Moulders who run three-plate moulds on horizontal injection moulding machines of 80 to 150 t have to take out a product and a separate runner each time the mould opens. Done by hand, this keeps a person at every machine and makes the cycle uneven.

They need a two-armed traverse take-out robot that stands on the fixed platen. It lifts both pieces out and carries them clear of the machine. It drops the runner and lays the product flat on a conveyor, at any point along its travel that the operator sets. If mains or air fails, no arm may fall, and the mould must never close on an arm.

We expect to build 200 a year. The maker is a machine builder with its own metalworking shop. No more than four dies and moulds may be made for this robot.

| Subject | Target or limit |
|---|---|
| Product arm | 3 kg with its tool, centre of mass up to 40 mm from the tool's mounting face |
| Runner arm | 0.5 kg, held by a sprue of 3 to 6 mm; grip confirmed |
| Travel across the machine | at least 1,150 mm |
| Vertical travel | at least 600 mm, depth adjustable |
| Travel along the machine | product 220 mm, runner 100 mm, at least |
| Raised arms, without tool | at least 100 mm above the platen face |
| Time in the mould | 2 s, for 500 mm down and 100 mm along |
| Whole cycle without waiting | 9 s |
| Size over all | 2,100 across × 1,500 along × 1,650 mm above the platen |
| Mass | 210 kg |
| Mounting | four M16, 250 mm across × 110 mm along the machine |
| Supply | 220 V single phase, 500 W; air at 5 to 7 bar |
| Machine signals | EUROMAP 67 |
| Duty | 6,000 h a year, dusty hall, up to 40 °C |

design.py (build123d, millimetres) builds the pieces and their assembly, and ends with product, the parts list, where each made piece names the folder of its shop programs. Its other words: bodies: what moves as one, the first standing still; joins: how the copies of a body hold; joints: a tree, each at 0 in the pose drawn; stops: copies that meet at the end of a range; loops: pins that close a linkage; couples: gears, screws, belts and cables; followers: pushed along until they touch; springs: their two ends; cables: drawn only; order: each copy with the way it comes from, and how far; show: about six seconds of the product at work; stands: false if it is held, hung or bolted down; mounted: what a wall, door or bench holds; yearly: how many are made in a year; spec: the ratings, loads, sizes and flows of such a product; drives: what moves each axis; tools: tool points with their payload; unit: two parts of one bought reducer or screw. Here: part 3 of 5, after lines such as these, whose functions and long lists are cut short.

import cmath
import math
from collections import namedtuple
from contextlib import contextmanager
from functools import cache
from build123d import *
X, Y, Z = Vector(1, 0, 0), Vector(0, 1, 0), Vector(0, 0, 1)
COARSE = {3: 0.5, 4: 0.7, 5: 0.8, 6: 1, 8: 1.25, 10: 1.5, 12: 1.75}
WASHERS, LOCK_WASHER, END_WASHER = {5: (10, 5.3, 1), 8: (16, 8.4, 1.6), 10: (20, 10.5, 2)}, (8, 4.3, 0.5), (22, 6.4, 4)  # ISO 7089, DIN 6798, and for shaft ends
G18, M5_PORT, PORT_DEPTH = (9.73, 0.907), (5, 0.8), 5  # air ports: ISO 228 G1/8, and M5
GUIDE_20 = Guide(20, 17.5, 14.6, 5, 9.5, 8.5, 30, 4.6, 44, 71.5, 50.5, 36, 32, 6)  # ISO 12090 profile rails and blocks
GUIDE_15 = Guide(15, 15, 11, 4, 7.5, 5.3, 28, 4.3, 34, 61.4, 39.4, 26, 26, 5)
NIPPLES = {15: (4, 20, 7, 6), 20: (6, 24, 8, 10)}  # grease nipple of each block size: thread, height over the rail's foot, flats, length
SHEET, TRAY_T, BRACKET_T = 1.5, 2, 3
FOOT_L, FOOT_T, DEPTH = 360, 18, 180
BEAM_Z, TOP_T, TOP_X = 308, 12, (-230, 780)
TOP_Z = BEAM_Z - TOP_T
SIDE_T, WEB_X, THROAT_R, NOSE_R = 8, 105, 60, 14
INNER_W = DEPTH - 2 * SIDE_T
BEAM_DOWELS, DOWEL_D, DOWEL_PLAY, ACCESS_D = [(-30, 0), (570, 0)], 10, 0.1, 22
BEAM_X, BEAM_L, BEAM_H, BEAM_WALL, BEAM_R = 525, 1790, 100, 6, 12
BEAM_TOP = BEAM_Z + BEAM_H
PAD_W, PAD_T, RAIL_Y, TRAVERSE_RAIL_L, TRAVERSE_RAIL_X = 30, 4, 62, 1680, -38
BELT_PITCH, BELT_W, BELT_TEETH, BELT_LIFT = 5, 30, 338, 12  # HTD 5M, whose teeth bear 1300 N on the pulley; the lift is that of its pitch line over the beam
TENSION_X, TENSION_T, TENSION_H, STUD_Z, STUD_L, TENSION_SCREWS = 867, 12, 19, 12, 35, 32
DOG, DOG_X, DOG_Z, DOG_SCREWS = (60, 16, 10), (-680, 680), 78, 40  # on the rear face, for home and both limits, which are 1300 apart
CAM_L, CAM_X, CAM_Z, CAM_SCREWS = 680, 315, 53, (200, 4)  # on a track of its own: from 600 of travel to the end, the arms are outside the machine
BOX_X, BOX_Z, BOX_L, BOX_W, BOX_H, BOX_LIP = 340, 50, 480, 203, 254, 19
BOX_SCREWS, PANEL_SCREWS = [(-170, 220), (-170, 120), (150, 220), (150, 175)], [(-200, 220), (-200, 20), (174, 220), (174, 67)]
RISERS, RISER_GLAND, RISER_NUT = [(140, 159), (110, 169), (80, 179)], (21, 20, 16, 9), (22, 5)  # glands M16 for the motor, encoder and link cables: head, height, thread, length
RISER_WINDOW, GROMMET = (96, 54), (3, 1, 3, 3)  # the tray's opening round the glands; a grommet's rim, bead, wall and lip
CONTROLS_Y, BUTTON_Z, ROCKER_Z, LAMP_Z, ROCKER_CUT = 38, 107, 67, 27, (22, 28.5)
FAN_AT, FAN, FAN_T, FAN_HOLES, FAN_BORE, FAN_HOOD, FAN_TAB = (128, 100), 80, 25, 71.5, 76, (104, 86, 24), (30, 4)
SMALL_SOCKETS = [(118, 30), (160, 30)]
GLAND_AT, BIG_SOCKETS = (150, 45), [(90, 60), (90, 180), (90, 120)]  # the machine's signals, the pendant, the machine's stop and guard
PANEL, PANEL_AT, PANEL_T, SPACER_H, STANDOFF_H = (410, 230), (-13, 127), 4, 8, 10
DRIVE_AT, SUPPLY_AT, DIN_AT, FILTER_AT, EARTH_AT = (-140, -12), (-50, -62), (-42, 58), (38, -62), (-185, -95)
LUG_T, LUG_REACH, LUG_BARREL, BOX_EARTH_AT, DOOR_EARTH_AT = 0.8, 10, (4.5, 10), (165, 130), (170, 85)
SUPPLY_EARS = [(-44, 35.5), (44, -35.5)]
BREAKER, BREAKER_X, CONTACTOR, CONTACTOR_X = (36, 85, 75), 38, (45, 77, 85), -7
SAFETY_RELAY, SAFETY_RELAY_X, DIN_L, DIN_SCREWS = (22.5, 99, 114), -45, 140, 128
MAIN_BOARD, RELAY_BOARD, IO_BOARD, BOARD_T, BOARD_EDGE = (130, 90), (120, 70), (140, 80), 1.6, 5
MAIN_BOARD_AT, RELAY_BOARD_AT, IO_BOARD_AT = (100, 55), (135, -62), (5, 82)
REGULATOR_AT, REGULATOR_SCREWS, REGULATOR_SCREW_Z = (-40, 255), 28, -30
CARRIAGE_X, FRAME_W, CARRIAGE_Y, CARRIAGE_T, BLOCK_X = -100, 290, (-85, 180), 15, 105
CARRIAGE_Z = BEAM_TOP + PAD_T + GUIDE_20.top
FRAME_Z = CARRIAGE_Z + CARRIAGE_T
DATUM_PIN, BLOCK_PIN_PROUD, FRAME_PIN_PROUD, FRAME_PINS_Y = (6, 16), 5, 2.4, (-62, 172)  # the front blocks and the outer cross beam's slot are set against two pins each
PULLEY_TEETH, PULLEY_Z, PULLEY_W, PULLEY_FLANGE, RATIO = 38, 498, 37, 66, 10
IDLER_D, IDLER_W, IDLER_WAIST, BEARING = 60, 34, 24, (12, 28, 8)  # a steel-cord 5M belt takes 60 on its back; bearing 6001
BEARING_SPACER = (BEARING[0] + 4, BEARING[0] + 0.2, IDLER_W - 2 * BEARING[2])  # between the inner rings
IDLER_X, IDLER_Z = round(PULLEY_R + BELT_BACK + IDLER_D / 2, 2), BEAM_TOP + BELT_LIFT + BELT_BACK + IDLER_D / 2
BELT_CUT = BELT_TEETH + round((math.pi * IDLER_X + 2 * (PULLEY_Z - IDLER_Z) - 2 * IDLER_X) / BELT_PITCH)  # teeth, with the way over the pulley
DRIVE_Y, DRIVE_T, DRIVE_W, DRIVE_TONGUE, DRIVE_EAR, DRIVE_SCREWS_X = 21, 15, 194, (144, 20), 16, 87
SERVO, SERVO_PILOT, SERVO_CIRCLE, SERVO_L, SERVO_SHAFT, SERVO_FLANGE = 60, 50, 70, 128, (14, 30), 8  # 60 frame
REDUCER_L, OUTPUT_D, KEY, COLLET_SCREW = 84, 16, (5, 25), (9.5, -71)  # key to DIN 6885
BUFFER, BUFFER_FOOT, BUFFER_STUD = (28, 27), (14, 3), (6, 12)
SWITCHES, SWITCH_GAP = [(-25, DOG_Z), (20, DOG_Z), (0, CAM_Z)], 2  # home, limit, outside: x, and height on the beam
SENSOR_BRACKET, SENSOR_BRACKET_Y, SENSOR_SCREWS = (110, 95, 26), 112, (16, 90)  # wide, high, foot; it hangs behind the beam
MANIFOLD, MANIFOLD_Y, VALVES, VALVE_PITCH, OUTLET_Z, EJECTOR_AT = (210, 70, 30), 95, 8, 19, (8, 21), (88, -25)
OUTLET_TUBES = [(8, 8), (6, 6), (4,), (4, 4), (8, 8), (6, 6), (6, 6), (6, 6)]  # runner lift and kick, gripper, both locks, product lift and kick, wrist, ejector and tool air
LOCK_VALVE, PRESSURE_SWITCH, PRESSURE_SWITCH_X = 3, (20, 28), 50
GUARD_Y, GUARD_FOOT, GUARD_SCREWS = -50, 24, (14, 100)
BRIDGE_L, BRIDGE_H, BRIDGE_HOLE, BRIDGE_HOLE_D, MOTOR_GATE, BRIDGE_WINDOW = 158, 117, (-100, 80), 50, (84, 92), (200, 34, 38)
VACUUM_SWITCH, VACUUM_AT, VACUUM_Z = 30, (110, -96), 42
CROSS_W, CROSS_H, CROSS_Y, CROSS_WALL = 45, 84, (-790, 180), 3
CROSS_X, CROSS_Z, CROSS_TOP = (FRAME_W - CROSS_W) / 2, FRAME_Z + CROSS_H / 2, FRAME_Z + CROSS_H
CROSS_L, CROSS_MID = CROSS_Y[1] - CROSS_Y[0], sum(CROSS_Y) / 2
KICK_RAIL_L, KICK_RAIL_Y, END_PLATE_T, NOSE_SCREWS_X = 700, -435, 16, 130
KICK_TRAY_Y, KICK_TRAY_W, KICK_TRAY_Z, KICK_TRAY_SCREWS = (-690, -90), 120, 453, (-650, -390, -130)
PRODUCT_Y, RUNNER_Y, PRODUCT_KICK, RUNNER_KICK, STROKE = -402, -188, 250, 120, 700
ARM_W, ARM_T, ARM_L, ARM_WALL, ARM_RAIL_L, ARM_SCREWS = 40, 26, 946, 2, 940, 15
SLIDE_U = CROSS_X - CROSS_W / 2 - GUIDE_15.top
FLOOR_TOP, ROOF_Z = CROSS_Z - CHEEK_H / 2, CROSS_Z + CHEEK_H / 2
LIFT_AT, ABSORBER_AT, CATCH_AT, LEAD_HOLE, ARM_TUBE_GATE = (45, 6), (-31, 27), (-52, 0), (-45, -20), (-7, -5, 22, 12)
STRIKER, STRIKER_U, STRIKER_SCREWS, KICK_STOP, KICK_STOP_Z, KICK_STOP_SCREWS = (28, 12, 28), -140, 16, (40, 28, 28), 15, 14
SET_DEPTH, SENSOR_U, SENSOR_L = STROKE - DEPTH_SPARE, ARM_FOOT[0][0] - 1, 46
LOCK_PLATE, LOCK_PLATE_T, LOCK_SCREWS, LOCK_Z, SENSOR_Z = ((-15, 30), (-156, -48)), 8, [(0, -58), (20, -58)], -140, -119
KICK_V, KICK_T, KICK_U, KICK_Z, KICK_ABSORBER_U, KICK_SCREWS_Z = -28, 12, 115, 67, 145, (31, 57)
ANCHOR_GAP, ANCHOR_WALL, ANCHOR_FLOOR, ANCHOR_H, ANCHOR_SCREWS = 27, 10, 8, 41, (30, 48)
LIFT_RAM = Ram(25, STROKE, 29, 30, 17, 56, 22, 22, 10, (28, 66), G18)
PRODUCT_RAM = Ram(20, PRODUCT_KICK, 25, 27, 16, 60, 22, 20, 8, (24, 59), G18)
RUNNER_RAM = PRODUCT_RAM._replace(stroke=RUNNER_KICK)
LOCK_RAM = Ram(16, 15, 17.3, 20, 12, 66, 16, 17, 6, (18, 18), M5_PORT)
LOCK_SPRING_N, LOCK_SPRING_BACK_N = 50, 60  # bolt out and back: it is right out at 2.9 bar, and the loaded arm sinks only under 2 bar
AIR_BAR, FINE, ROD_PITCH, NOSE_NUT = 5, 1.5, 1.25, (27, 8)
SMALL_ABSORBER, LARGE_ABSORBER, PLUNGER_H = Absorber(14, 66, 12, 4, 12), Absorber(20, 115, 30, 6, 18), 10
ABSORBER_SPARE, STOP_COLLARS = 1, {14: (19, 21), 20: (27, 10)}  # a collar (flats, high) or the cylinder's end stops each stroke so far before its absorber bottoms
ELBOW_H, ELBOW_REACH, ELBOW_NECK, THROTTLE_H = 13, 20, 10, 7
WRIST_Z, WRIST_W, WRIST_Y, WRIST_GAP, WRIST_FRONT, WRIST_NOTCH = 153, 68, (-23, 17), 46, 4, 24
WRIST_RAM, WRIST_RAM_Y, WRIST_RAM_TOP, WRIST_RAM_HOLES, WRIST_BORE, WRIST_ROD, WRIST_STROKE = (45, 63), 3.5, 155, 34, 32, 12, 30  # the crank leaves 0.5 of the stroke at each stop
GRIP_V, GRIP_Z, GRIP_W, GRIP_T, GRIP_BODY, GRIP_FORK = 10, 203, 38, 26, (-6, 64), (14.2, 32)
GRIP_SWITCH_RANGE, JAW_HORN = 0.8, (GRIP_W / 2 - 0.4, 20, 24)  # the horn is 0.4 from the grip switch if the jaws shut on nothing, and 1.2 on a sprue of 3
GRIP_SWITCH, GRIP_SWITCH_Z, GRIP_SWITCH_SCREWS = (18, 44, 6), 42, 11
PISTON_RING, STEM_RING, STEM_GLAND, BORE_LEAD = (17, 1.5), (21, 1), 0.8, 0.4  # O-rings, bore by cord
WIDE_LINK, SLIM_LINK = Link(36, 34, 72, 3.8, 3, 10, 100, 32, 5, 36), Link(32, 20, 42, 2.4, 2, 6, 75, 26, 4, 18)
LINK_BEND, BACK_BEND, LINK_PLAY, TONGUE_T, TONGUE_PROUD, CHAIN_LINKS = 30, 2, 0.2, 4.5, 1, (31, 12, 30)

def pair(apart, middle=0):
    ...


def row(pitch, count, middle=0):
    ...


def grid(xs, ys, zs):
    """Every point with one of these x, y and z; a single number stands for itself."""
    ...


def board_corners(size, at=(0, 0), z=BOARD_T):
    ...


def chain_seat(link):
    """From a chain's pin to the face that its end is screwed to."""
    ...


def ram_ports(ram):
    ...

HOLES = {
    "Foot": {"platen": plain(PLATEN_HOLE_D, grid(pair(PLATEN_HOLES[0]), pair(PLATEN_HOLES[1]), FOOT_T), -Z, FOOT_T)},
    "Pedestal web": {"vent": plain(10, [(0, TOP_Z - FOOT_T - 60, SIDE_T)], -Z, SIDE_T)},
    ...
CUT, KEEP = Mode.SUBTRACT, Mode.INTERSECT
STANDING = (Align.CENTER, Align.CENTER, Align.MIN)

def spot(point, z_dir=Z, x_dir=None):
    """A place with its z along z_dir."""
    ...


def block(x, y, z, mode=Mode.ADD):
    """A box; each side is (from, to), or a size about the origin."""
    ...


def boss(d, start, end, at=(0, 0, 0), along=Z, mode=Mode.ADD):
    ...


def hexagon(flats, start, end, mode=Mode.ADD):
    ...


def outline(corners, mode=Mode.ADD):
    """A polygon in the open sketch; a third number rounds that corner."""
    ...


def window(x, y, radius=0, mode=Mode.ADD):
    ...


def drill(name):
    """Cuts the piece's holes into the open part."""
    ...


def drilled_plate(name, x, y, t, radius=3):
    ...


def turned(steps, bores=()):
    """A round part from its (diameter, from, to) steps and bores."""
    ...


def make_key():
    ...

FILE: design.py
def make_reducer_output():
    middle = DRIVE_Y + DRIVE_T
    with BuildPart() as shaft:
        boss(22, 40.5 - REDUCER_L, middle - PULLEY_W / 2)
        boss(OUTPUT_D, 0, middle + PULLEY_W / 2 - 0.5)
        with Locations((0, 0, middle)):
            add(make_key(), mode=CUT)
        drill("Reducer output")
    return shaft.part


def make_reducer_input():
    with BuildPart() as hub:
        add(turned([(30, 6 - REDUCER_L, 39.9 - REDUCER_L)], [(SERVO_SHAFT[0], -REDUCER_L, SERVO_SHAFT[1] + 1 - REDUCER_L)]))
        block((0, 15), 1, (-REDUCER_L, SERVO_SHAFT[1] - REDUCER_L), CUT)
        drill("Reducer input")
    return hub.part


def make_servo_case():
    with BuildPart() as case:
        with BuildSketch():
            window(SERVO, SERVO, 4)
        extrude(amount=-SERVO_L)
        with Locations(*grid(pair(SERVO), pair(SERVO), -SERVO_L)):
            Box(22, 22, SERVO_L - SERVO_FLANGE, align=STANDING, mode=CUT)
        boss(SERVO_PILOT, 0, 3)
        for z in (12, 42):  # sockets of encoder and power
            block(20, (0, SERVO / 2 + 14), pair(16, z - SERVO_L))
        boss(SERVO_SHAFT[0] + 0.1, 10 - SERVO_L, 3, mode=CUT)
        boss(31, 38 - SERVO_L, -18, mode=CUT)
        drill("Servo case")
    return case.part


def make_servo_rotor():
    return turned([(SERVO_SHAFT[0], 11 - SERVO_L, SERVO_SHAFT[1]), (30, 38.1 - SERVO_L, -18.1)])


def make_buffer():
    with BuildPart() as buffer:
        boss(BUFFER[0], BUFFER_FOOT[1], BUFFER[1])
        fillet(buffer.edges().filter_by(GeomType.CIRCLE), 4)
        boss(BUFFER_FOOT[0], 0, BUFFER_FOOT[1])
        boss(BUFFER_STUD[0], -BUFFER_STUD[1], 0)
    return buffer.part


def make_traverse_switch():
    return turned([(12, -SENSOR_L, 0)])


# ---------------------------------------------------------------- bought: pneumatics


def make_barrel(ram):
    """The shoulder behind the nose lies on z = 0, the rod comes out toward +z, and the ports face +x."""
    rear = -ram.stroke - ram.dead
    with BuildPart() as barrel:
        boss(ram.cap_d, -ram.cap_l, 0)
        boss(ram.cap_d, rear, rear + ram.cap_l)
        chamfer(barrel.edges().group_by(Axis.Z)[0], 1)
        boss(ram.tube, rear + ram.cap_l, -ram.cap_l)
        boss(ram.nose, 0, ram.nose_l)
        boss(ram.bore, rear + ram.cap_l, -ram.cap_l, mode=CUT)
        boss(ram.rod + 0.1, -ram.cap_l, ram.nose_l, mode=CUT)
        ports = ram_ports(ram)["ports"]
        for port, inward in zip(ports.points, (-Z, Z)):
            boss(ports.d, 0, ports.depth, port, -X, CUT)
            boss(3, 0, ports.depth + 2, port, -X, CUT)
            boss(2, 0, ram.cap_l, port - X * (ports.depth + 1.5), inward, CUT)
    return barrel.part


def make_rod(ram):
    """Drawn fully in."""
    piston = ram.cap_l - ram.stroke - ram.dead
    return turned([(ram.bore - 0.1, piston, -ram.cap_l - ram.stroke), (ram.rod, piston, ram.thread[1])])


def make_wrist_cylinder():
    """Its rear face lies on z = 0, and the rod points down."""
    side, long = WRIST_RAM
    with BuildPart() as cylinder:
        with BuildSketch():
            window(side, side, 4)
        extrude(amount=-long)
        for x, z in ((-6, -14), (6, 14 - long)):  # reed switches
            block(pair(5, x), (0, side / 2 + 3), pair(20, z))
        boss(WRIST_BORE, -20 - WRIST_STROKE, -8, mode=CUT)
        boss(WRIST_ROD + 0.1, -long, -20, mode=CUT)
        drill("Wrist cylinder")
    return cylinder.part


def make_wrist_rod():
    """Its origin is the shoulder that the clevis seats on."""
    piston = WRIST_RAM[1] - 13
    return turned([(10, -14, 0), (WRIST_ROD, 0, piston), (WRIST_BORE - 0.1, piston, piston + 12)])


def make_absorber(size):
    return turned([(size.d, -size.length, 0), (size.d - 5, -size.length - 3, -size.length)], [(size.rod + 0.1, -size.stroke - 10, 0)])


def make_plunger(size):
    """Drawn pressed in."""
    return turned([(size.rod, -size.stroke - 10, 1), (size.cap, 1, PLUNGER_H)])


def make_elbow(port, tube, neck=0):
    high = ELBOW_H + neck
    with BuildPart() as elbow:
        boss(port[0], -PORT_DEPTH, 0)
        hexagon(round(port[0]) + 3, 0, 5 + neck)
        boss(tube + 3.5, 5, high + tube / 2 + 2)
        boss(tube, 5, high + tube / 2 + 2 + THROTTLE_H)  # the throttle's knob
        boss(tube + 3, 0, ELBOW_REACH, Z * high, X)
        boss(tube + 0.2, 8, ELBOW_REACH, Z * high, X, CUT)
        boss(tube / 2 + 0.5, -PORT_DEPTH, high + tube / 4 + 0.5, mode=CUT)
        boss(tube / 2, 0, 8, Z * high, X, CUT)
    return elbow.part


def make_coupler():
    with BuildPart() as coupler:
        hexagon(15, 0, 5)
        add(turned([(12, -22, 14), (10, -42, -22)]))
        boss(6.2, -42, 14, mode=CUT)
    return coupler.part


def make_valve_island():
    long, wide, high = MANIFOLD
    with BuildPart() as manifold:
        block(long, wide, (0, high))
        for x, tubes in zip(row(VALVE_PITCH, VALVES), OUTLET_TUBES):
            for z, tube in zip(OUTLET_Z, tubes):
                boss(12, 0, 5, (x, -wide / 2, z), -Y)
                boss(tube + 0.2, -12, 5, (x, -wide / 2, z), -Y, CUT)
        boss(16, 0, 8, (-long / 2 + 22, wide / 2, high / 2), Y)
        boss(10.2, -10, 8, (-long / 2 + 22, wide / 2, high / 2), Y, CUT)
        boss(14, 0, 26, (long / 2 - 22, wide / 2, high / 2), Y)  # silencer
        block(40, (wide / 2, wide / 2 + 8), (8, 22))  # socket for all coils
        for x in row(VALVE_PITCH, VALVES):  # valve, coil and hand override
            block(pair(VALVE_PITCH - 1, x), (-wide / 2, 42), (high, high + 27))
            block(pair(VALVE_PITCH - 2, x), (42, 66), (high, high + 40))
            boss(5, high + 27, high + 29, (x, wide / 2, 0))
        drill("Valve island")
    return manifold.part


def make_pressure_switch():
    with BuildPart() as switch:
        boss(G18[0], -PORT_DEPTH, 0)
        hexagon(14, 0, 6)
        boss(PRESSURE_SWITCH[0], 6, PRESSURE_SWITCH[1])
    return switch.part


def make_ejector():
    with BuildPart() as ejector:
        block(18, 50, (0, 22))
        for at, way, tube in (((0, 25, 11), Y, 6), ((0, -25, 11), -Y, 4), ((-9, 0, 11), -X, 6)):
            boss(tube + 5, 0, 6, at, way)
            boss(tube + 0.2, -4, 6, at, way, CUT)
        boss(13, 22, 46)  # silencer
        drill("Ejector")
    return ejector.part

def make_filter_regulator():
    """Its bracket lies against y = 0."""
    axis = Vector(-44, 32, 0)
    with BuildPart() as unit:
        block(REGULATOR_SCREWS + 16, (0, 2), (REGULATOR_SCREW_Z - 10, 12))
        block(42, (2, 53), 40)  # soft-start valve and its needle
        boss(10, 20, 30, Y * axis.Y)
        block(pair(42, axis.X), (2, 53), 40)  # filter regulator: bowl, drain, knob and gauge
        boss(34, -100, -20, axis)
        boss(8, -112, -100, axis)
        boss(28, 20, 48, axis)
        boss(36, 21, 36, axis, Y)
        block(pair(30, axis.X - 57), pair(30, axis.Y), (-26, 4))  # shut-off valve and its knob
        boss(22, 4, 20, axis - X * 57)
        for way, mouth in ((X, 80), (-X, 87)):
            boss(17, 21, mouth, axis - Z * 11, way)
            boss(10.2, mouth - 14, mouth, axis - Z * 11, way, CUT)
        drill("Filter regulator")
    return unit.part


def make_vacuum_switch():
    with BuildPart() as switch:
        with BuildSketch():
            window(VACUUM_SWITCH, VACUUM_SWITCH, 2)
        extrude(amount=VACUUM_SWITCH)
        block(20, 16, (VACUUM_SWITCH - 1, VACUUM_SWITCH), CUT)
        boss(9, -20, 0)
        boss(4.2, -20, -8, mode=CUT)
        drill("Vacuum switch")
    return switch.part


def make_vacuum_display():
    with BuildPart() as glass:
        block(20, 16, (VACUUM_SWITCH - 1, VACUUM_SWITCH - 0.2))
    return glass.part


# ---------------------------------------------------------------- bought: electrics


def make_arm_sensor():
    return turned([(12, -SENSOR_L, 0)])


def make_grip_switch():
    wide, long, thick = GRIP_SWITCH
    return drilled_plate("Grip switch", wide, (9 - long, 9), thick, 2)


def make_servo_drive():
    with BuildPart() as drive:
        block(45, 184, (0, 3))
        block(45, 160, (0, 135))
        for z in row(12, 9, 65):
            block((-22.5, -14), 160, pair(7, z), CUT)
        drill("Servo drive")
    return drive.part


def make_power_supply():
    with BuildPart() as supply:
        block(99, 82, (0, 30))
        block((32.5, 49.5), 82, (6, 30), CUT)
        for x, y in SUPPLY_EARS:
            block(pair(11, x), pair(11, y), (1, 30), CUT)
        drill("Power supply")
    return supply.part


def make_din_rail():
    with BuildPart() as rail:  # EN 60715, 35 x 7.5
        block(DIN_L, 27, (0, 7.5))
        block(DIN_L, 35, (6.5, 7.5))
        block(DIN_L, 25, (1, 7.5), CUT)
        drill("DIN rail")
    return rail.part


def make_rail_unit(wide, long, high):
    with BuildPart() as unit:
        block(wide, long, (4, high - 18))
        block(wide, 45, (4, high))
        block(wide, 35, (6.5, 7.5), CUT)
        block(wide, 33.8, (4, 6.5), CUT)
    return unit.part


def make_mains_filter():
    with BuildPart() as unit:
        block(30, 74, (0, 1))
        block(45, 50, (0, 22))
        drill("Mains filter")
    return unit.part


def make_terminals(long, wide, high):
    """The insulating body of a unit's plug or terminals."""
    with BuildPart() as body:
        block(long, wide, (0, high))
    return body.part


def make_earth_lug():
    with BuildPart() as lug:
        boss(LOCK_WASHER[0], 0, LUG_T)
        block((0, LUG_REACH), LUG_BARREL[0] - 1, (0, LUG_T))
        boss(LUG_BARREL[0], 0, LUG_BARREL[1], X * LUG_REACH)
        boss(LOCK_WASHER[1], 0, LUG_T, mode=CUT)
    return lug.part


def make_grommet(hole, sheet):
    rim, bead, wall, lip = GROMMET
    return turned([(hole + 2 * bead, -sheet - lip, -sheet), (hole, -sheet, 0), (hole + 2 * rim, 0, lip)], [(hole - 2 * wall, -sheet - lip, lip)])


def make_fan():
    with BuildPart() as fan:
        with BuildSketch():
            window(FAN, FAN, 4)
            Circle(FAN_BORE / 2, mode=CUT)
            Circle(17.5)
        extrude(amount=FAN_T)
        block(FAN, 4, (0, 3))
        block(4, FAN, (0, 3))
        with PolarLocations(26, 7):
            with Locations(Location((0, 0, 14), (40, 0, 0))):
                Box(20, 20, 1)
        drill("Fan")
    return fan.part


def make_fan_filter():
    wide, high, deep = FAN_HOOD
    with BuildPart() as hood:
        with BuildSketch():
            window(wide, high, 4)
        extrude(amount=deep)
        fillet(hood.edges().group_by(Axis.Z)[-1], 2)
        block(FAN_TAB[0], (-high / 2 - FAN_TAB[1], 0), (deep - 3, deep))  # the lid's finger tab
        boss(FAN_BORE, 0, deep - 3, mode=CUT)
        block(56, (-high, 0), (4, deep - 3), CUT)  # it draws air from below
        drill("Fan filter")
    return hood.part


def make_rocker():
    with BuildPart() as rocker:
        block(25, 31, (0, 2.2))
        block(ROCKER_CUT[0] - 0.2, ROCKER_CUT[1] - 0.2, (-17, 0))
        block(8, ROCKER_CUT[1] + 0.8, (-SHEET - 2, -SHEET))
        with BuildSketch(Plane.YZ):
            outline([(-12, 2), (12, 2), (12, 7), (0, 4), (-12, 3.5)])
        extrude(amount=9, both=True)
        with Locations(*grid(pair(11), pair(12), -26)):
            Box(6.3, 0.8, 9, align=STANDING)
    return rocker.part


def make_panel_part(head, front, thread, behind, bore=0):
    """A button, lamp, socket or gland that goes through a panel at z = 0."""
    with BuildPart() as part:
        boss(head, 0, 3)
        boss(thread, -behind, front)
        fillet(part.edges().group_by(Axis.Z)[-1], thread / 10)
        if bore:
            boss(bore, -behind, front, mode=CUT)
    return part.part


# ---------------------------------------------------------------- bought: cable chains


def link_end(link, x, side):
    """The shoulders of a link at the pin x; side is the way in which the link lies."""
    h = link.high / 2
    return [(x + side * h * math.tan(math.radians(BACK_BEND / 2)), -h), (x, 0), (x + side * h * math.tan(math.radians(LINK_BEND / 2)), h)]


def link_cheeks(link, corners, eye=None, pin=None):
    """Both cheeks: the outer plates have an eye at x = eye, the inner plates carry a pin at x = pin."""
    knuckle, outer = link.high / 3, link.wide / 2
    middle = outer - link.plate
    with BuildPart(mode=Mode.PRIVATE) as cheeks:
        with BuildSketch(Plane.XZ.offset(-outer)):
            outline(corners)
        extrude(amount=2 * link.plate + LINK_PLAY)
        if eye is not None:
            boss(2 * (knuckle + LINK_PLAY), 0, middle, X * eye, Y, CUT)
            boss(2 * knuckle, middle, outer, X * eye, Y)
            boss(link.pin + LINK_PLAY, middle, outer - 0.8, X * eye, Y, CUT)
        if pin is not None:
            boss(2 * (knuckle + LINK_PLAY), middle - LINK_PLAY, outer, X * pin, Y, CUT)
            boss(2 * knuckle, middle - link.plate - LINK_PLAY, middle - LINK_PLAY, X * pin, Y)
            boss(link.pin, middle - LINK_PLAY, outer - 1, X * pin, Y)
        mirror(about=Plane.XZ)
    return cheeks.part


def make_chain_link(link):
    """It runs along x from its eye to its pin, and bends toward +z."""
    with BuildPart() as part:
        add(link_cheeks(link, link_end(link, link.pitch, -1) + link_end(link, 0, 1)[::-1], 0, link.pitch))
        for s in (-1, 1):
            block(pair(link.pitch * 0.6, link.pitch / 2), link.wide - 2 * link.plate, (s * (link.high / 2 - link.bar), s * link.high / 2))
    return part.part


def make_chain_end(name, link, side):
    tail = [(side * link.tongue, 0), (side * link.tongue, -link.high / 2)]
    with BuildPart() as part:
        add(link_cheeks(link, link_end(link, 0, side) + [(side * link.high / 2, link.high / 2)] + tail, *((0, None) if side > 0 else (None, 0))))
        block((side * link.high / 2, side * link.tongue), link.wide - 2 * link.plate, (-chain_seat(link), TONGUE_T - chain_seat(link)))
        drill(name)
    return part.part


# ---------------------------------------------------------------- parts list

STEEL, SHEET_STEEL, ALUMINIUM, EXTRUDED = "mild steel S235", "steel DC01", "aluminium 6061-T6", "aluminium 6063-T6"
WHITE, VIOLET, BRIGHT, BLACK = "#e4e7ee paint", "#2c2388 paint", "aluminium", "black plastic"
PIECES = {}


def threads(name, *others):
    """The piece's tapped holes, and further threads about its z axis as (male, d, pitch, from, to)."""
    found = [(False, h.d, h.pitch, p, p + h.along * h.depth) for h in HOLES.get(name, {}).values() if h.pitch for p in h.points]
    found += [(male, d, pitch, Z * start, Z * end) for male, d, pitch, start, end in others]
    return {"threads": [{"male": male, "d": d, "pitch": pitch, "from": listed(start), "to": listed(end)} for male, d, pitch, start, end in found]} if found else {}


def listed(vector):
    return [round(v, 4) + 0 for v in Vector(vector)]


def made(material, finish, *names):
    for name in names:
        PIECES[name] = {"folder": name.lower().replace(" ", "_"), "material": material, "finish": finish, **threads(name)}


def bought(name, what, material, finish, grams, *others):
    PIECES[name] = {"bought": what, "material": material, "finish": finish, "grams": grams, **threads(name, *others)}


def standard(name, what, **more):
    PIECES[name] = {"bought": what, **more}
    return name


made(STEEL, WHITE, "Foot", "Pedestal front", "Pedestal rear", "Pedestal web", "Pedestal belly", "Pedestal top", "Traverse beam", "Rail pad", "Master pad")
made(STEEL, WHITE, "Traverse tray", "Kick tray")
made(SHEET_STEEL, WHITE, "Box body", "Box control end", "Box inlet end", "Box door")
made(STEEL, WHITE, "Chain support", "Switch bracket", "Coupler bracket", "Chain hanger", "Arm crest", "Chain bridge", "Sensor bracket")
made(SHEET_STEEL, VIOLET, "Cap cheek", "Cap band", "Hood wrapper", "Hood chain side", "Hood tube side")
made(STEEL, "zinc steel", "Mounting panel", "Valve deck")
made(EXTRUDED, BRIGHT, "Cross beam", "Arm")
made(ALUMINIUM, BRIGHT, "Belt clamp", "Clamp lid", "Tension block", "Carriage plate", "Drive bracket", "Idler")
made(ALUMINIUM, BRIGHT, "Slide cheek", "Slide web", "Slide floor", "Slide roof", "Striker", "Kick stop", "Lock plate")
made(ALUMINIUM, BRIGHT, *(f"{arm} {piece}" for arm in ("Product", "Runner") for piece in ("kick bracket", "anchor", "arm foot", "depth stop")))
made(ALUMINIUM, BRIGHT, "Wrist housing", "Wrist mount", "Wrist clevis", "Flip block", "Tool plate", "Gripper stem", "Gripper body")
made(ALUMINIUM, "black paint", "End plate")
made(STEEL, "zinc steel", "Switch dog", "Zone cam", "End stop", "Inner stop")
made("case-hardening steel 16MnCr5", "zinc steel", "Wrist link", "Gripper jaw")
made("alloy steel 42CrMo4", "blackened steel", "Idler shaft")
made("stainless steel 303", "stainless steel", "Lift sleeve", "Kick sleeve", "Gripper piston")
made("spring steel", "steel", "Gripper spring")
made("ABS", "#2c2388 plastic", "Nose cap")
made("FR4", "green plastic", "Main board", "Relay board", "IO board")
made(SHEET_STEEL, WHITE, "Pulley guard")
made(ALUMINIUM, BRIGHT, "Support heel")

REDUCER, SERVO_MOTOR = f"planetary reducer, 60 frame, {RATIO}:1, 1500 N radial load", "AC servo motor 220 V 400 W, 1.27 N m, 3000 rpm, with encoder"
TIMING_BELT = f"open timing belt HTD 5M x {BELT_W}, steel cord, one length of {BELT_CUT} teeth"
for rail, guide, length, grams_per_mm in (("Traverse rail", GUIDE_20, TRAVERSE_RAIL_L, 2.21), ("Kick rail", GUIDE_15, KICK_RAIL_L, 1.45), ("Arm rail", GUIDE_15, ARM_RAIL_L, 1.45)):
    bought(rail, f"profile rail size {guide.w} x {length}", "steel", "steel", round(length * grams_per_mm))
bought("Guide block 20", "ball guide block size 20", "steel", "steel", 300)
bought("Block wiper", "end wiper for guide block size 20", "acetal (POM)", "#d8281e plastic", 3)
bought("Guide block 15", "ball guide block size 15", "steel", "steel", 180)
bought("Belt", TIMING_BELT, "rubber", "black rubber", 240)
bought("Belt loop", TIMING_BELT, "rubber", "black rubber", 25)
bought("Pulley", f"timing pulley HTD 5M, {PULLEY_TEETH} teeth, bore 16 with keyway", "aluminium", BRIGHT, 250)
bought("Key", "parallel key DIN 6885 A 5 x 5 x 25", "steel", "steel", 5)
bought("Reducer case", REDUCER, "steel", BRIGHT, 900)
bought("Reducer output", REDUCER, "steel", "steel", 220)
bought("Reducer input", REDUCER, "steel", "steel", 140)
bought("Servo case", SERVO_MOTOR, "aluminium", "black paint", 950)
bought("Servo rotor", SERVO_MOTOR, "steel", "steel", 420)
bought("Buffer", "elastomer crash buffer 28 x 27, 30 J in 12 mm, with M6 stud", "TPU", "light grey plastic", 22, (True, BUFFER_STUD[0], COARSE[BUFFER_STUD[0]], 0, -BUFFER_STUD[1]))
bought("Diamond pin", "hardened diamond locating pin 10 m6 x 18", "hardened steel", "steel", 10)
for size, *_ in NIPPLES.values():
    bought(f"Grease nipple M{size}", f"grease nipple M{size} for guide blocks", "brass", "chrome", size / 2, (True, size, COARSE[size], 0, -size))
bought("Circlip", "external circlip DIN 471 12 x 1", "spring steel", "blackened steel", 1)
bought("End washer", "shaft end washer 22 x 6.4 x 4", "steel", "zinc steel", 11)
bought("Lock washer", "serrated lock washer DIN 6798 A 4.3", "spring steel", "zinc steel", 0.2)
bought("Earth lug", "angled ring lug M4 for 1.5 mm2", "copper", "zinc steel", 1)
for size in (6, 8):
    bought(f"Riser gland {size}", f"cable gland M16 x 1.5, IP68, for a cable of {size}", "PA6", BLACK, 7, (True, RISER_GLAND[2], FINE, 0, -RISER_GLAND[3]))
bought("Gland nut", "gland lock nut M16 x 1.5", "PA6", BLACK, 2, (False, RISER_GLAND[2], FINE, 0, RISER_NUT[1]))
bought("Bridge grommet", f"rubber grommet for a hole of {BRIDGE_HOLE_D}", "rubber", "black rubber", 8)
bought("Bearing spacer", "steel spacer {} x {} x {}".format(*BEARING_SPACER), "steel", "steel", 12)
bought("Spacer", "weld spacer 12 x 8, tapped M6, unplated", "mild steel S235", WHITE, 5)
bought("Jaw spacer", "nylon spacer 9 x 5.2 x 4", "PA6", "white plastic", 0.2)
bought("Hinge bush", "wrapped bush 8 x 10 x 10", "bronze", "brass", 2)
bought("Standoff", "hexagon standoff M3 x 10, male and female", "brass", "brass", 2, (True, 3, COARSE[3], 0, -3))
bought("Slot strip", "cover strip for slot 6", "PP", "#c4c8cf plastic", 6)
for size in (5, 6):
    bought(f"Slot nut M{size}", f"slot nut M{size} for slot 6", "steel", "zinc steel", 4)
bought("Double slot nut", f"slot nut for slot 6 with two M5, {KICK_STOP_SCREWS} apart", "steel", "zinc steel", 10)
for size, grams in ((20, 17), (22, 16)):
    bought(f"Nose nut M{size}", f"mounting nut M{size} x 1.5", "steel", "zinc steel", grams, (False, size, FINE, 0, NOSE_NUT[1]))
for unit, ram, barrel_grams, rod_grams in (("Lift", LIFT_RAM, 520, 510), ("Product kick", PRODUCT_RAM, 220, 150), ("Runner kick", RUNNER_RAM, 160, 100), ("Lock", LOCK_RAM, 55, 30)):
    sold_as = f"round air cylinder {ram.bore} x {ram.stroke}"
    sold_as = f"spring-extended {sold_as} for drop locks, spring {LOCK_SPRING_N} to {LOCK_SPRING_BACK_N} N" if ram is LOCK_RAM else f"double-acting {sold_as}"
    bought(f"{unit} cylinder", sold_as, "aluminium", BRIGHT, barrel_grams, (True, ram.nose, FINE, 0, ram.nose_l))
    bought(f"{unit} rod", sold_as, "steel", "chrome", rod_grams, *([] if ram is LOCK_RAM else [(True, ram.rod, ROD_PITCH, *ram.thread)]))
bought("Wrist cylinder", "compact air cylinder 32 x 30 with two reed switches", "aluminium", BRIGHT, 210)
bought("Wrist rod", "compact air cylinder 32 x 30 with two reed switches", "steel", "chrome", 100, (True, 10, ROD_PITCH, 0, -14))
for unit, size, cap, grams in (("Small", SMALL_ABSORBER, "#1e9ad6 plastic", 60), ("Large", LARGE_ABSORBER, BLACK, 200)):
    sold_as = f"hydraulic shock absorber M{size.d} x 1.5, stroke {size.stroke}, spring return"
    bought(f"{unit} absorber", sold_as, "steel", "blackened steel", grams, (True, size.d, FINE, 0, -size.length))
    bought(f"{unit} plunger", sold_as, "steel", cap, grams / 10)
    bought(f"Stop collar M{size.d}", f"stop collar M{size.d} x 1.5 for a shock absorber", "steel", "chrome", 22, (False, size.d, FINE, 0, STOP_COLLARS[size.d][1]))
for size in (4, 6, 8):
    port = M5_PORT if size == 4 else G18
    bought(f"Elbow {size}", f"push-in swivel elbow with throttle, {'M5' if size == 4 else 'G1/8'} to tube {size}", "PBT", "white plastic", 2 * size, (True, *port, 0, -PORT_DEPTH))
bought("Long elbow", "long push-in swivel elbow with throttle, G1/8 to tube 6", "PBT", "#c8242c plastic", 18, (True, *G18, 0, -PORT_DEPTH))
bought("Coupler", "bulkhead quick coupler M12 x 1 for tube 6", "brass", "dark grey plastic", 25, (True, 12, 1, 0, -22))
for unit in ("Lift", "Kick", "Barrel"):
    bought(f"{unit} tie", f"cable tie 4.8 x {160 if unit == 'Lift' else 120}", "PA6", BLACK, 1)
bought("Valve island", "valve island, 8 solenoid valves 24 V 1 W (five 5/3 with closed centre; one 5/2 with two coils; one twin 3/2, normally closed; one twin 3/2, normally open and normally closed)", "aluminium", BRIGHT, 1800)
bought("Pressure switch", "pressure switch G1/8, 24 V 0.5 A, opens under 4 bar", "brass", "dark grey plastic", 45, (True, *G18, 0, -PORT_DEPTH))
bought("Ejector", "vacuum ejector, nozzle 1.0, with silencer", "aluminium", "black paint", 70)
bought("Filter regulator", "air filter regulator G1/4 with venting shut-off valve, soft-start valve, gauge and bracket, set to 5 bar", "aluminium", "light grey paint", 560)
bought("Vacuum switch", "digital vacuum switch 24 V", "ABS", "white plastic", 38)
bought("Vacuum display", "digital vacuum switch 24 V", "PC", "dark grey plastic", 1)
bought("Traverse switch", "inductive proximity switch 24 V M12, range 4", "brass", "#e07a1e plastic", 25, (True, 12, 1, 0, -34))
bought("Arm sensor", "inductive proximity switch 24 V M12, range 4 on all metals", "brass", "#e07a1e plastic", 25, (True, 12, 1, 0, -34))
bought("Grip switch", f"flat inductive proximity switch 24 V, range {GRIP_SWITCH_RANGE}", "PBT", BLACK, 12)
bought("Servo drive", "servo drive 220 V 400 W, 2.8 A, 8.5 A peak, with braking resistor, dynamic brake and safe torque off", "aluminium", "dark grey plastic", 980)
bought("Power supply", "enclosed power supply 220 V to 24 V 2.2 A", "aluminium", BRIGHT, 220)
bought("DIN rail", f"DIN rail 35 x 7.5 x {DIN_L}", "steel", "zinc steel", 47)
bought("Breaker", "two-pole circuit breaker C6, in place of a fuse", "PA6", "white plastic", 220)
bought("Contactor", "contactor 9 A with mirror contact, coil 24 V", "PA6", "light grey plastic", 350)
bought("Safety relay", "safety relay 24 V, two channels, monitored reset, two instant contacts and two delayed by 0.3 s", "PA6", "yellow plastic", 230)
bought("Mains filter", "mains filter 250 V 6 A", "steel", "zinc steel", 110)
for name, unit, grams in (("Drive plug", "Servo drive", 5), ("Supply terminals", "Power supply", 10), ("Filter terminals", "Mains filter", 3)):
    bought(name, PIECES[unit]["bought"], "PA6", BLACK, grams)
bought("Fan", "fan 80 x 25, 24 V 2 W", "PBT", BLACK, 80)
bought("Fan filter", "fan hood with filter mat", "ABS", BLACK, 70)
bought("Rocker", "two-pole lit rocker switch 250 V 16 A", "PA6", "#c8242c plastic", 15)
bought("Stop button", "latching stop button 22 mm, four break contacts", "PA6", "#c8242c plastic", 45, (True, 22, FINE, 0, -14))
bought("Lamp", "signal lamp 22 mm, LED 24 V", "PC", "#129a62 plastic", 20, (True, 22, FINE, 0, -14))
bought("Small socket", "panel socket M8, 4 poles", "brass", "chrome", 8, (True, 8, COARSE[8], 0, -12))
bought("Large socket", "circular panel socket M20, 15 poles", "zinc", "chrome", 30, (True, 20, FINE, 0, -14))
bought("Gland", "cable gland M20 x 1.5", "PA6", BLACK, 10, (True, 20, FINE, 0, -12))
for size, pitch in ((8, ""), (10, "x1.25"), (12, "x1"), (14, "x1.5")):
    standard(f"Thin nut M{size}", f"ISO4035 M{size}{pitch}")
for size in (5, 8, 10):
    standard(f"Washer {size}", f"ISO7089 M{size}")
for size in (4, 5):
    standard(f"Nut M{size}", f"ISO4032 M{size}")
standard("Lock nut M6", "ISO7040 M6")
standard("Tension stud", f"ROD M6x{STUD_L}")  # set in its clamp with strong thread locker
standard("Earth stud", "ISO4762 M4x12", finish="zinc steel")
standard("Clinch nut", "CLINCH M4")
standard("Bearing inner ring", "BEARING 6001")
standard("Bearing outer ring", "BEARING 6001")
standard("Piston seal", "ORING {}x{}".format(*PISTON_RING))
standard("Stem seal", "ORING {}x{}".format(*STEM_RING))
for size, link, grams in (("Wide", WIDE_LINK, 36), ("Slim", SLIM_LINK, 11)):
    for part in ("link", "fixed end", "moving end"):
        bought(f"{size} {part}", f"cable chain {part}, {link.high} x {link.wide}, pitch {link.pitch}", "PA6-GF30", BLACK, grams)
for name in ("Circlip", "Slot strip", "Lift tie", "Kick tie", "Barrel tie"):
    PIECES[name]["flexible"] = True


# ---------------------------------------------------------------- fitting: every copy gets its place, its body and its step in the order

PLACES, BODIES, CHAINS, LUGS = {}, {"frame": []}, {}, {}
ORDER, JOINS, JOINTS, STOPS, LOOPS, FOLLOWERS, DRIVES, SPRINGS, CABLES, SLOT_NUTS = ([] for _ in range(10))
BENCHES, CARRIERS = [ORDER], ["frame"]


def new(name, place):
    PLACES.setdefault(name, []).append(place if isinstance(place, Location) else Location(place))
    copy = f"{name}-{len(PLACES[name])}"
    BODIES.setdefault(CARRIERS[-1], []).append(copy)
    return copy


def step(copies, way=Z, travel=60):
    BENCHES[-1].append({"put": copies, "in_place": way} if isinstance(way, str) else {"put": copies, "from": listed(way), "travel": travel})
    return copies


def put(name, place, way=Z, travel=60):
    return step([new(name, place)], way, travel)[0]


def join(how, copy, *others):
    JOINS.extend([copy, other, how] for other in others)
    return copy


@contextmanager
def on(body):
    CARRIERS.append(body)
    yield
    CARRIERS.pop()


@contextmanager
def group(name, way=Z, travel=60):
    """What is built on the bench, and then fitted as one."""
    BENCHES.append([])
    yield
    steps = BENCHES.pop()
    BENCHES[-1].append({"group": name, "steps": steps})
    step([f"@{name}"], way, travel)


def joint(name, kind, moves, at, axis, ends=None, base=None, **more):
    JOINTS.append({"name": name, "type": kind, "on": base or CARRIERS[-1], "moves": moves, "at": listed(at), "axis": listed(axis), **({"range": list(ends)} if ends else {}), **more})


def stop(name, at, *between):
    STOPS.append({"joint": name, "at": at, "between": list(between)})


def unit(fixed, moving, body, place, out=0, way=Z, travel=60):
    """A cylinder or absorber, whose moving part stands so far out and belongs to another body."""
    case = new(fixed, place)
    with on(body):
        return step([case, new(moving, place * Pos(0, 0, out))], way, travel)


def seats(copy, key, way):
    """Where the heads bear of screws that come into these holes from this way."""
    name, number = copy.rsplit("-", 1)
    holes, place = HOLES[name][key], PLACES[name][int(number) - 1]
    along = (place * Pos(holes.along)).position - place.position
    deep = holes.depth if along.dot(way) > 0 else holes.sink[1] if holes.sink else 0
    return [(place * Pos(p + holes.along * deep)).position for p in holes.points]


def screws(points, d, length, way, button=False, room=2):
    """All but those of covers and hand settings go in with medium thread locker."""
    name = standard(f"{'Button screw' if button else 'Screw'} M{d}x{length}", f"{'ISO7380' if button else 'ISO4762'} M{d}x{length}", finish="zinc steel" if button else "blackened steel")
    return step([new(name, spot(p, way)) for p in points], way, length + room)


def fasten(copy, key, d, length, way=Z, button=False, slot=0):
    """slot: the screws go through so much metal, and then into slot nuts of a cross beam."""
    points = seats(copy, key, way)
    if slot:
        SLOT_NUTS.extend(new(f"Slot nut M{d}", spot(p - way * slot, way, Y)) for p in points)
    screws(points, d, length, way, button)
    return copy


def bolt_on(name, place, d, length, way=Z, key="screws", travel=60, **more):
    return fasten(put(name, place, way, travel), key, d, length, way, **more)


def nuts(copy, key, d, way):
    step([new(f"Nut M{d}", spot(p, way)) for p in seats(copy, key, way)], way, 15)


def bolt_chain(end, bracket, key, d, length, way):
    """way: the side of the bracket that the chain's end lies on."""
    screws(seats(end, "screws", way), d, length, way, True, 40)
    nuts(bracket, key, d, -way)


def weld_side(name, place, way, onto):
    """A side of a cover, with the washers that it stands off on tacked to its inside."""
    with group(f"{name.lower()} {len(PLACES.get(name, [])) + 1}", way):
        side = put(name, place, way)
        join("weld", side, *step([new("Washer 5", spot(p, -way)) for p in seats(side, "screws", -way)], -way, 5))
    return join("weld", side, onto), way


def pin(d, length, middle, way, into, kind="dowel pin ISO 8734", fit="m6"):
    bought(f"Pin {d}x{length}", f"hardened {kind}, {d} {fit} x {length}", "hardened steel", "steel", round(0.0062 * d * d * length, 1))
    return join("press", put(f"Pin {d}x{length}", spot(Vector(middle) - way * length / 2, way), way, length + 5), into)


def nipple(guide, copy, way, key="nipple"):
    put(f"Grease nipple M{NIPPLES[guide.w][0]}", spot(*seats(copy, key, way), way), way, 10)


def guide_blocks(middles, face, way, tight=None):
    """Two blocks of size 15 in line, with their grease nipples outward; at the end that has no room, tight, the nipple stands sideways."""
    ends = [(a - b).normalized() for a, b in zip(middles, middles[::-1])]
    for copy, end in zip(step([new("Guide block 15", spot(at, face, end)) for at, end in zip(middles, ends)], way), ends):
        if end == tight:
            nipple(GUIDE_15, copy, face.cross(end), "side nipple")
        else:
            nipple(GUIDE_15, copy, end)


def washer_and_screw(point, way, length):
    put("End washer", spot(point, way), way, 5)
    screws([point + way * END_WASHER[2]], 6, length, way)


def absorber(name, size, tip, way, wall, meets, pressed):
    """tip: where its cap is at the end of the stroke; wall: the face that its lock nut bears on. Where the stroke is set by hand, this nut is the stop collar."""
    kind, stroke = "Small" if size is SMALL_ABSORBER else "Large", size.stroke - ABSORBER_SPARE
    _, plunger = unit(f"{kind} absorber", f"{kind} plunger", name, spot(tip - way * (PLUNGER_H + ABSORBER_SPARE), way), ABSORBER_SPARE if pressed else size.stroke, way, size.length + 5)
    nut = put("Thin nut M14" if pressed else f"Stop collar M{size.d}", spot(tip + way * (wall - tip).dot(way), way), way, size.length)
    joint(name, "slide", name, tip, way, (-ABSORBER_SPARE, stroke) if pressed else (-size.stroke, 0))
    FOLLOWERS.append({"joint": name, "between": [plunger, meets], "toward": 1})
    return nut


def port_of(place, ram, number):
    return (place * Pos(ram_ports(ram)["ports"].points[number])).position


def air_force(bore, rod=0):
    return round(AIR_BAR / 10 * math.pi / 4 * (bore**2 - rod**2))


def air_drive(name, parts, ram, speed, spring=0):
    """A cylinder with a spring only pulls."""
    pull = air_force(ram.bore, ram.rod) - spring
    DRIVES.append({"joint": name, "by": parts, "rated": pull, "peak": pull if spring else air_force(ram.bore), "speed": speed})


class Chain:
    """A cable chain. It starts at its plane's origin along x, bends toward z, and ends at end = (x, z); drive moves this end by sign along x."""

    def __init__(self, name, size, count, plane, end, drive, sign, moving, camber=0):
        self.name, self.count, self.plane, self.end, self.drive, self.sign, self.moving = name, count, plane, complex(*end), drive, sign, moving
        self.link, self.camber = WIDE_LINK if size == "Wide" else SLIM_LINK, camber
        self.angles = self.lay(0)
        self.pins = [sum(cmath.rect(self.link.pitch, math.radians(a)) for a in self.angles[:k]) for k in range(count + 1)]
        self.size, self.bodies, self.last = size, [f"{name} {k + 1}" for k in range(count)], self.place(self.end, 180)
        CHAINS[name] = self

    def place(self, at, angle):
        return Location(self.plane) * Location((at.real, 0, at.imag), (0, -angle, 0))

    def lay(self, travel):
        """The heading of each link: a lying run, the bend, and the free run, which arches by the camber and rises to a higher end."""
        pitch, goal, level = self.link.pitch, self.end + self.sign * travel, self.end.imag == 2 * self.link.radius

        def angles(run, give):
            bend = math.degrees(2 * math.asin(pitch / 2 / self.link.radius)) * (1 + give * level)
            return [min(max((k + 0.5 - run) * bend, 0), 180 * (1 + give * (not level)) + self.camber * (k - self.count)) for k in range(self.count)]

        def miss(run, give):
            return sum(cmath.rect(pitch, math.radians(a)) for a in angles(run, give)) - goal

        run, give, h = (self.count + (goal.real - math.pi * self.link.radius) / pitch) / 2, 0 if level else -0.05, 1e-5
        for _ in range(12):
            m = miss(run, give)
            a, b = (miss(run + h, give) - m) / h, (miss(run, give + h) - m) / h
            run, give = run - (m * b.conjugate()).imag / (a * b.conjugate()).imag, give - (m * a.conjugate()).imag / (b * a.conjugate()).imag
        return angles(run, give)

    def fit(self):
        copies, axis = [new(f"{self.size} fixed end", self.place(0, 0))], -self.plane.y_dir
        for body, base, at, angle, before in zip(self.bodies, [CARRIERS[-1], *self.bodies], self.pins, self.angles, [0, *self.angles]):
            ends = [round(limit - angle + before, 2) for limit in (-BACK_BEND if at else -0.5, LINK_BEND)]
            joint(body, "hinge", body, self.place(at, 0).position, axis, ends, base, limp=True)
            with on(body):
                copies.append(new(f"{self.size} link", self.place(at, angle)))
        with on(self.moving):
            copies.append(new(f"{self.size} moving end", self.last))
        LOOPS.append({"between": [self.bodies[-1], self.moving], "at": listed(self.last.position), "axis": listed(axis)})
        for copy in copies:
            step([copy], "threaded")  # a chain comes snapped together and is laid in as one
        self.fixed_end, self.moving_end = copies[0], copies[-1]
        return self

    def moves(self, travel):
        turns = [a - b for a, b in zip(self.lay(travel), self.angles)]
        return {body: round(b - a, 3) for body, a, b in zip(self.bodies[1:-1], turns, turns[1:])}


class Slide:
    """Where a kick slide and its arm lie; side is the way along y in which the arm's rail faces."""

    def __init__(self, name, y, side, ram):
        self.name, self.title, self.y, self.side, self.ram, self.v = name, name.title(), y, side, ram, Y * side
        self.slide, self.arm, self.kick, self.lift = (f"{name} {word}" for word in ("slide", "arm", "kick", "lift"))
        self.kick_z, self.ports = CROSS_Z - side * KICK_Z, Z * -side
        self.bracket = self.at(KICK_U, KICK_V, self.kick_z) + Y * KICK_T / 2
        self.anchor = self.bracket + Y * ANCHOR_GAP
        self.kick_place = spot(self.bracket - Y * KICK_T, Y, self.ports)
        self.lift_place = spot(self.at(*LIFT_AT, FLOOR_TOP), -Z, self.v)
        self.lock_place = spot(self.at(-SLIDE_U - LOCK_PLATE_T, 0, CROSS_Z + LOCK_Z), X, -self.v)

    def at(self, u, v, z):
        return Vector(CARRIAGE_X + u, self.y + self.side * v, z)

    def flat(self, z):
        return spot(self.at(0, 0, z), Z * self.side)


PRODUCT, RUNNER = Slide("product", PRODUCT_Y, -1, PRODUCT_RAM), Slide("runner", RUNNER_Y, 1, RUNNER_RAM)
BEAM_AT, BOX_AT, CARRIAGE_AT = Vector(BEAM_X, 0, BEAM_TOP), Vector(BOX_X, DEPTH / 2, BOX_Z), X * CARRIAGE_X
WRIST_AT, GRIP_AT = PRODUCT.at(0, 0, WRIST_Z), RUNNER.at(0, GRIP_V, GRIP_Z)
BRIDGE_AT, DECK_AT = CARRIAGE_AT + (0, CROSS_Y[1], FRAME_Z), CARRIAGE_AT + Z * (CROSS_TOP + BRACKET_T)
SERVO_AT, VACUUM_SWITCH_AT = CARRIAGE_AT + (0, DRIVE_Y + DRIVE_T + REDUCER_L, PULLEY_Z), CARRIAGE_AT + (*VACUUM_AT, CROSS_TOP + VACUUM_Z)


def switch_face(x, z):
    return CARRIAGE_AT + (x, DEPTH / 2 + DOG[2] + SWITCH_GAP, BEAM_Z + z)


def on_panel(at, x=0, y=0, z=0):
    return spot(BOX_AT + (PANEL_AT[0], SHEET + SPACER_H + PANEL_T, PANEL_AT[1]), Y, -X) * Pos(at[0] + x, at[1] + y, z)


def fit_earth(name, place, way, thick, lugs):
    """A stud through a sheet that is left bare there, with its lugs on this side."""
    stack = [place * Location((0, 0, LOCK_WASHER[2] + k * LUG_T), 180 + 90 * k) for k in range(lugs + 1)]
    put("Earth stud", spot(place.position - way * thick, -way), -way, 15)
    put("Lock washer", place, way)
    for lug in stack[:-1]:
        put("Earth lug", lug, way)
    put("Nut M4", stack[-1], way)
    LUGS[name] = [(lug * Pos(LUG_REACH, 0, LUG_BARREL[1])).position for lug in stack[:-1]]


def fit_unit(name, at, d, length, terminals, points):
    case, *_ = step([new(name, on_panel(at)), *(new(terminals, on_panel(at, *p)) for p in points)], Y)
    fasten(case, "screws", d, length, Y)


def fit_board(name, size, place, way):
    step([new("Standoff", place * Pos(p)) for p in board_corners(size, z=0)], way, 10)
    bolt_on(name, place * Pos(0, 0, STANDOFF_H), 3, 6, way)


def fit_frame():
    foot = put("Foot", (0, 0, 0))
    webs = [join("weld", put("Pedestal web", spot((x, 0, FOOT_T), X)), foot) for x in (WEB_X - SIDE_T, -WEB_X)]
    belly = join("weld", put("Pedestal belly", (0, 0, 0)), webs[0])
    sides = [join("weld", put(name, spot(Y * y, -Y), way), foot, belly, *webs) for name, y, way in (("Pedestal front", -INNER_W / 2, -Y), ("Pedestal rear", DEPTH / 2, Y))]
    top = join("weld", put("Pedestal top", Z * TOP_Z), *sides, belly)
    pin(DOWEL_D, TOP_T + BEAM_WALL, (*BEAM_DOWELS[0], TOP_Z + (TOP_T + BEAM_WALL) / 2), Z, top)
    join("press", put("Diamond pin", (*BEAM_DOWELS[1], TOP_Z)), top)
    with group("beam"):
        beam = put("Traverse beam", BEAM_AT - Z * BEAM_H)
        for name, y in zip(("Master pad", "Rail pad"), pair(2 * RAIL_Y)):
            join("weld", put(name, BEAM_AT + (TRAVERSE_RAIL_X, y, 0)), beam)
    fasten(beam, "bolts", 12, 20)
    for y in pair(2 * RAIL_Y):  # the front rail lies against its shoulder; the rear one is drawn tight last, as the carriage is pushed along it
        bolt_on("Traverse rail", BEAM_AT + (TRAVERSE_RAIL_X, y, PAD_T), 5, 20)
    bolt_on("Filter regulator", (REGULATOR_AT[0], DEPTH / 2, REGULATOR_AT[1]), 5, 10, Y)

def fit_control_box():
    with group("control box", Y):
        body = put("Box body", BOX_AT)
        join("weld", body, *step([new("Spacer", spot(BOX_AT + (x, SHEET, z), Y)) for x, z in PANEL_SCREWS], Y, 10))  # stud-welded
        for name, way in (("Box control end", X), ("Box inlet end", -X)):
            with group(name.lower(), way):
                end = join("weld", put(name, BOX_AT + way * BOX_L / 2), body)
                for seat in seats(end, "door", -Y):
                    join("press", put("Clinch nut", spot(seat, -Y), -Y, 5), end)
        through = [("Stop button", X, (CONTROLS_Y, BUTTON_Z), "Nose nut M22"), ("Lamp", X, (CONTROLS_Y, LAMP_Z), "Nose nut M22"), ("Gland", -X, GLAND_AT, "Nose nut M20"),
                   *(("Small socket", X, at, "Thin nut M8") for at in SMALL_SOCKETS), *(("Large socket", -X, at, "Nose nut M20") for at in BIG_SOCKETS)]
        for name, way, at, nut in through:
            face = BOX_AT + way * BOX_L / 2 + (0, *at)
            put(name, spot(face, way), way)
            put(nut, spot(face - way * SHEET, -way), -way, 50)
        for seat, size in zip(seats(body, "risers", Z), (8, 6, 8)):
            put(f"Riser gland {size}", seat, Z, 15)
            put("Gland nut", spot(seat - Z * SHEET, -Z), -Z, 15)
        fit_earth("box", spot(*seats("Box inlet end-1", "earth", X), X), X, SHEET, 2)
        face = BOX_AT + X * BOX_L / 2
        join("snap", put("Rocker", spot(face + (0, CONTROLS_Y, ROCKER_Z), X), X), "Box control end-1")
        put("Fan filter", spot(face + (0, *FAN_AT), X), X)
        bolt_on("Fan", spot(face + (-SHEET, *FAN_AT), -X), 4, 35, -X)
    fasten(body, "screws", 6, 10, Y)
    with group("panel", Y, BOX_W):
        panel = put("Mounting panel", on_panel((0, 0), z=-PANEL_T))
        fit_unit("Power supply", SUPPLY_AT, 3, 6, "Supply terminals", [(41, 0, 6)])
        fit_unit("Servo drive", DRIVE_AT, 4, 8, "Drive plug", grid(0, row(36, 4), 135))
        fit_unit("Mains filter", FILTER_AT, 4, 6, "Filter terminals", grid(0, pair(30), 22))
        rail = bolt_on("DIN rail", on_panel(DIN_AT), 4, 6, Y)
        for name, x in (("Breaker", BREAKER_X), ("Contactor", CONTACTOR_X), ("Safety relay", SAFETY_RELAY_X)):
            join("snap", put(name, on_panel(DIN_AT, x), Y), rail)
        fit_earth("panel", on_panel(EARTH_AT), Y, PANEL_T, 4)
        fit_board("Main board", MAIN_BOARD, on_panel(MAIN_BOARD_AT), Y)
        fit_board("Relay board", RELAY_BOARD, on_panel(RELAY_BOARD_AT), Y)
    fasten(panel, "box", 6, 10, Y)
    with group("door", Y):
        door = put("Box door", spot(BOX_AT + (0, BOX_W, BOX_H / 2), Y, -X))
        fit_earth("door", spot(*seats(door, "earth", -Y), -Y), -Y, SHEET, 1)
    fasten(door, "screws", 4, 8, Y, button=True)


def fit_beam_rear():
    fasten(put("Traverse tray", (BEAM_X, DEPTH / 2, BEAM_Z), Z, BEAM_H), "beam", 6, 8, Y)
    for x in DOG_X:
        bolt_on("Switch dog", spot((BEAM_X + x, DEPTH / 2, BEAM_Z + DOG_Z), Y), 5, 10, Y)
    bolt_on("Zone cam", spot((BEAM_X + CAM_X, DEPTH / 2, BEAM_Z + CAM_Z), Y), 5, 10, Y)


def fit_drive():
    flange, axis = spot(CARRIAGE_AT + (0, DRIVE_Y + DRIVE_T, PULLEY_Z), -Y), CARRIAGE_AT + Z * PULLEY_Z
    bracket = put("Drive bracket", flange)
    parts = [new("Reducer case", flange)]
    for name, body in (("Reducer output", "pulley"), ("Reducer input", "rotor")):
        joint(body, "hinge", body, axis, Y)
        with on(body):
            parts.append(new(name, flange))
    step(parts, Y)
    fasten(bracket, "reducer", 5, 20, -Y)
    servo, rotor = unit("Servo case", "Servo rotor", "rotor", spot(SERVO_AT, -Y), way=Y)
    fasten(servo, "screws", 5, 16, Y)
    with on("rotor"):
        fasten(join("clamp", parts[2], rotor), "head", 3, 12)
    DRIVES.append({"joint": "traverse", "by": [servo, rotor], "rated": 370, "peak": 1100, "speed": 950})  # 1.27 N m x 10 x 0.9 on a pitch radius of 30.2
    with on("pulley"):
        put("Key", spot(axis, -Y), X, 10)
        put("Pulley", spot(axis, -Y), -Y)
        washer_and_screw(axis - Y * PULLEY_W / 2, -Y, 16)
    put("Belt loop", axis, "threaded")
    for name, x in zip(("inner idler", "outer idler"), pair(2 * IDLER_X)):
        middle = CARRIAGE_AT + (x, 0, IDLER_Z)
        joint(name, "hinge", name, middle, Y)
        shaft = put("Idler shaft", spot(middle + Y * DRIVE_Y, -Y), -Y)
        washer_and_screw(middle + Y * (DRIVE_Y + DRIVE_T), Y, 12)
        with group(name, -Y):
            with on(name):
                idler = put("Idler", spot(middle, Y))
            for way in (Y, -Y):
                _, outer = unit("Bearing inner ring", "Bearing outer ring", name, spot(middle + way * (IDLER_W / 2 - BEARING[2]), way), way=way, travel=15)
                join("press", outer, idler)
                if way == Y:
                    put("Bearing spacer", spot(middle + Y * (IDLER_W / 2 - BEARING[2]), -Y), -Y, IDLER_W)
        join("snap", put("Circlip", spot(middle - Y * IDLER_W / 2, -Y), -Y, 10), shaft)


def fasten_cross_beam(name):
    fasten("Carriage plate-1", f"{name} beam", 6, 16, -Z, slot=CARRIAGE_T - HOLES["Carriage plate"][f"{name} beam"].sink[1])


def fit_carriage():
    plate = put("Carriage plate", CARRIAGE_AT + Z * CARRIAGE_Z)
    for key, way, proud in (("block pins", -Z, BLOCK_PIN_PROUD), ("frame pins", Z, FRAME_PIN_PROUD)):
        for seat in seats(plate, key, way):
            pin(*DATUM_PIN, seat + way * (proud - DATUM_PIN[1] / 2), way, plate)
    blocks = [(CARRIAGE_AT + out * BLOCK_X + (0, y, BEAM_TOP + PAD_T), out) for out in (-X, X) for y in pair(2 * RAIL_Y)]
    step([new("Guide block 20", spot(at, Z, out)) for at, out in blocks], -Z)
    fasten(plate, "blocks", 5, 12)
    for at, out in blocks:
        for way in (-out, out):
            wiper = bolt_on("Block wiper", spot(at, Z, way), 3, 8, way, travel=10)
        nipple(GUIDE_20, wiper, out)
    sensors = bolt_on("Sensor bracket", spot(CARRIAGE_AT + (0, SENSOR_BRACKET_Y, CARRIAGE_Z), -Z, Y), 5, 12, -Z)
    step([new("Traverse switch", spot(switch_face(*at), -Y)) for at in SWITCHES], Y)
    for way in (Y, -Y):
        step([new("Thin nut M12", spot(p, way)) for p in seats(sensors, "switches", way)], way, SENSOR_L)
    for name, way, turn in (("outer", X, 0), ("inner", -X, 180)):
        step([new("Buffer", spot(p, way)) for p in seats(plate, f"{name} buffer", way)], way, 15)
        with group(f"{name} cross beam"):
            put("Cross beam", Location(CARRIAGE_AT + way * CROSS_X + (0, CROSS_MID, CROSS_Z), (0, turn, 0)))
            bolt_on("Kick rail", spot(CARRIAGE_AT + way * (CROSS_X - CROSS_W / 2) + (0, KICK_RAIL_Y, CROSS_Z), -way), 4, 16, -way)
    step(SLOT_NUTS, Y, CROSS_L)
    fasten_cross_beam("outer")
    with group("traverse drive", Z, 120):
        fit_drive()
    fasten("Drive bracket-1", "plate", 8, 30)  # from above: the drive lifts out with its idlers
    bolt_on("Pulley guard", Location(CARRIAGE_AT + (0, GUARD_Y, FRAME_Z), -90), 5, 10)
    bolt_on("Kick tray", CARRIAGE_AT + (-FRAME_W / 2, 0, KICK_TRAY_Z), 5, 10, -X, "beam", slot=TRAY_T)
    bridge = bolt_on("Chain bridge", BRIDGE_AT, 6, 16, Y, "beams", BRIDGE_L)
    put("Bridge grommet", *seats(bridge, "cables", Z), Z, 10)
    fit_board("IO board", IO_BOARD, Pos(BRIDGE_AT + (*IO_BOARD_AT, BRIDGE_H)), Z)
    with group("valve deck"):
        deck = put("Valve deck", DECK_AT - Z * BRACKET_T)
        bolt_on("Valve island", DECK_AT + Y * MANIFOLD_Y, 5, 35)
        nuts(deck, "manifold", 5, -Z)
        put("Pressure switch", spot(*seats("Valve island-1", "switch", Y), Y), Y, 15)
        bolt_on("Ejector", DECK_AT + EJECTOR_AT, 4, 30)
        nuts(deck, "ejector", 4, -Z)
    fasten(deck, "beams", 5, 10, slot=BRACKET_T)
    bracket = bolt_on("Switch bracket", CARRIAGE_AT + (*VACUUM_AT, CROSS_TOP), 5, 10, Z, "beam", slot=BRACKET_T)
    step([new(name, spot(VACUUM_SWITCH_AT, X)) for name in ("Vacuum switch", "Vacuum display")], X)
    fasten(bracket, "switch", 3, 8, -X)
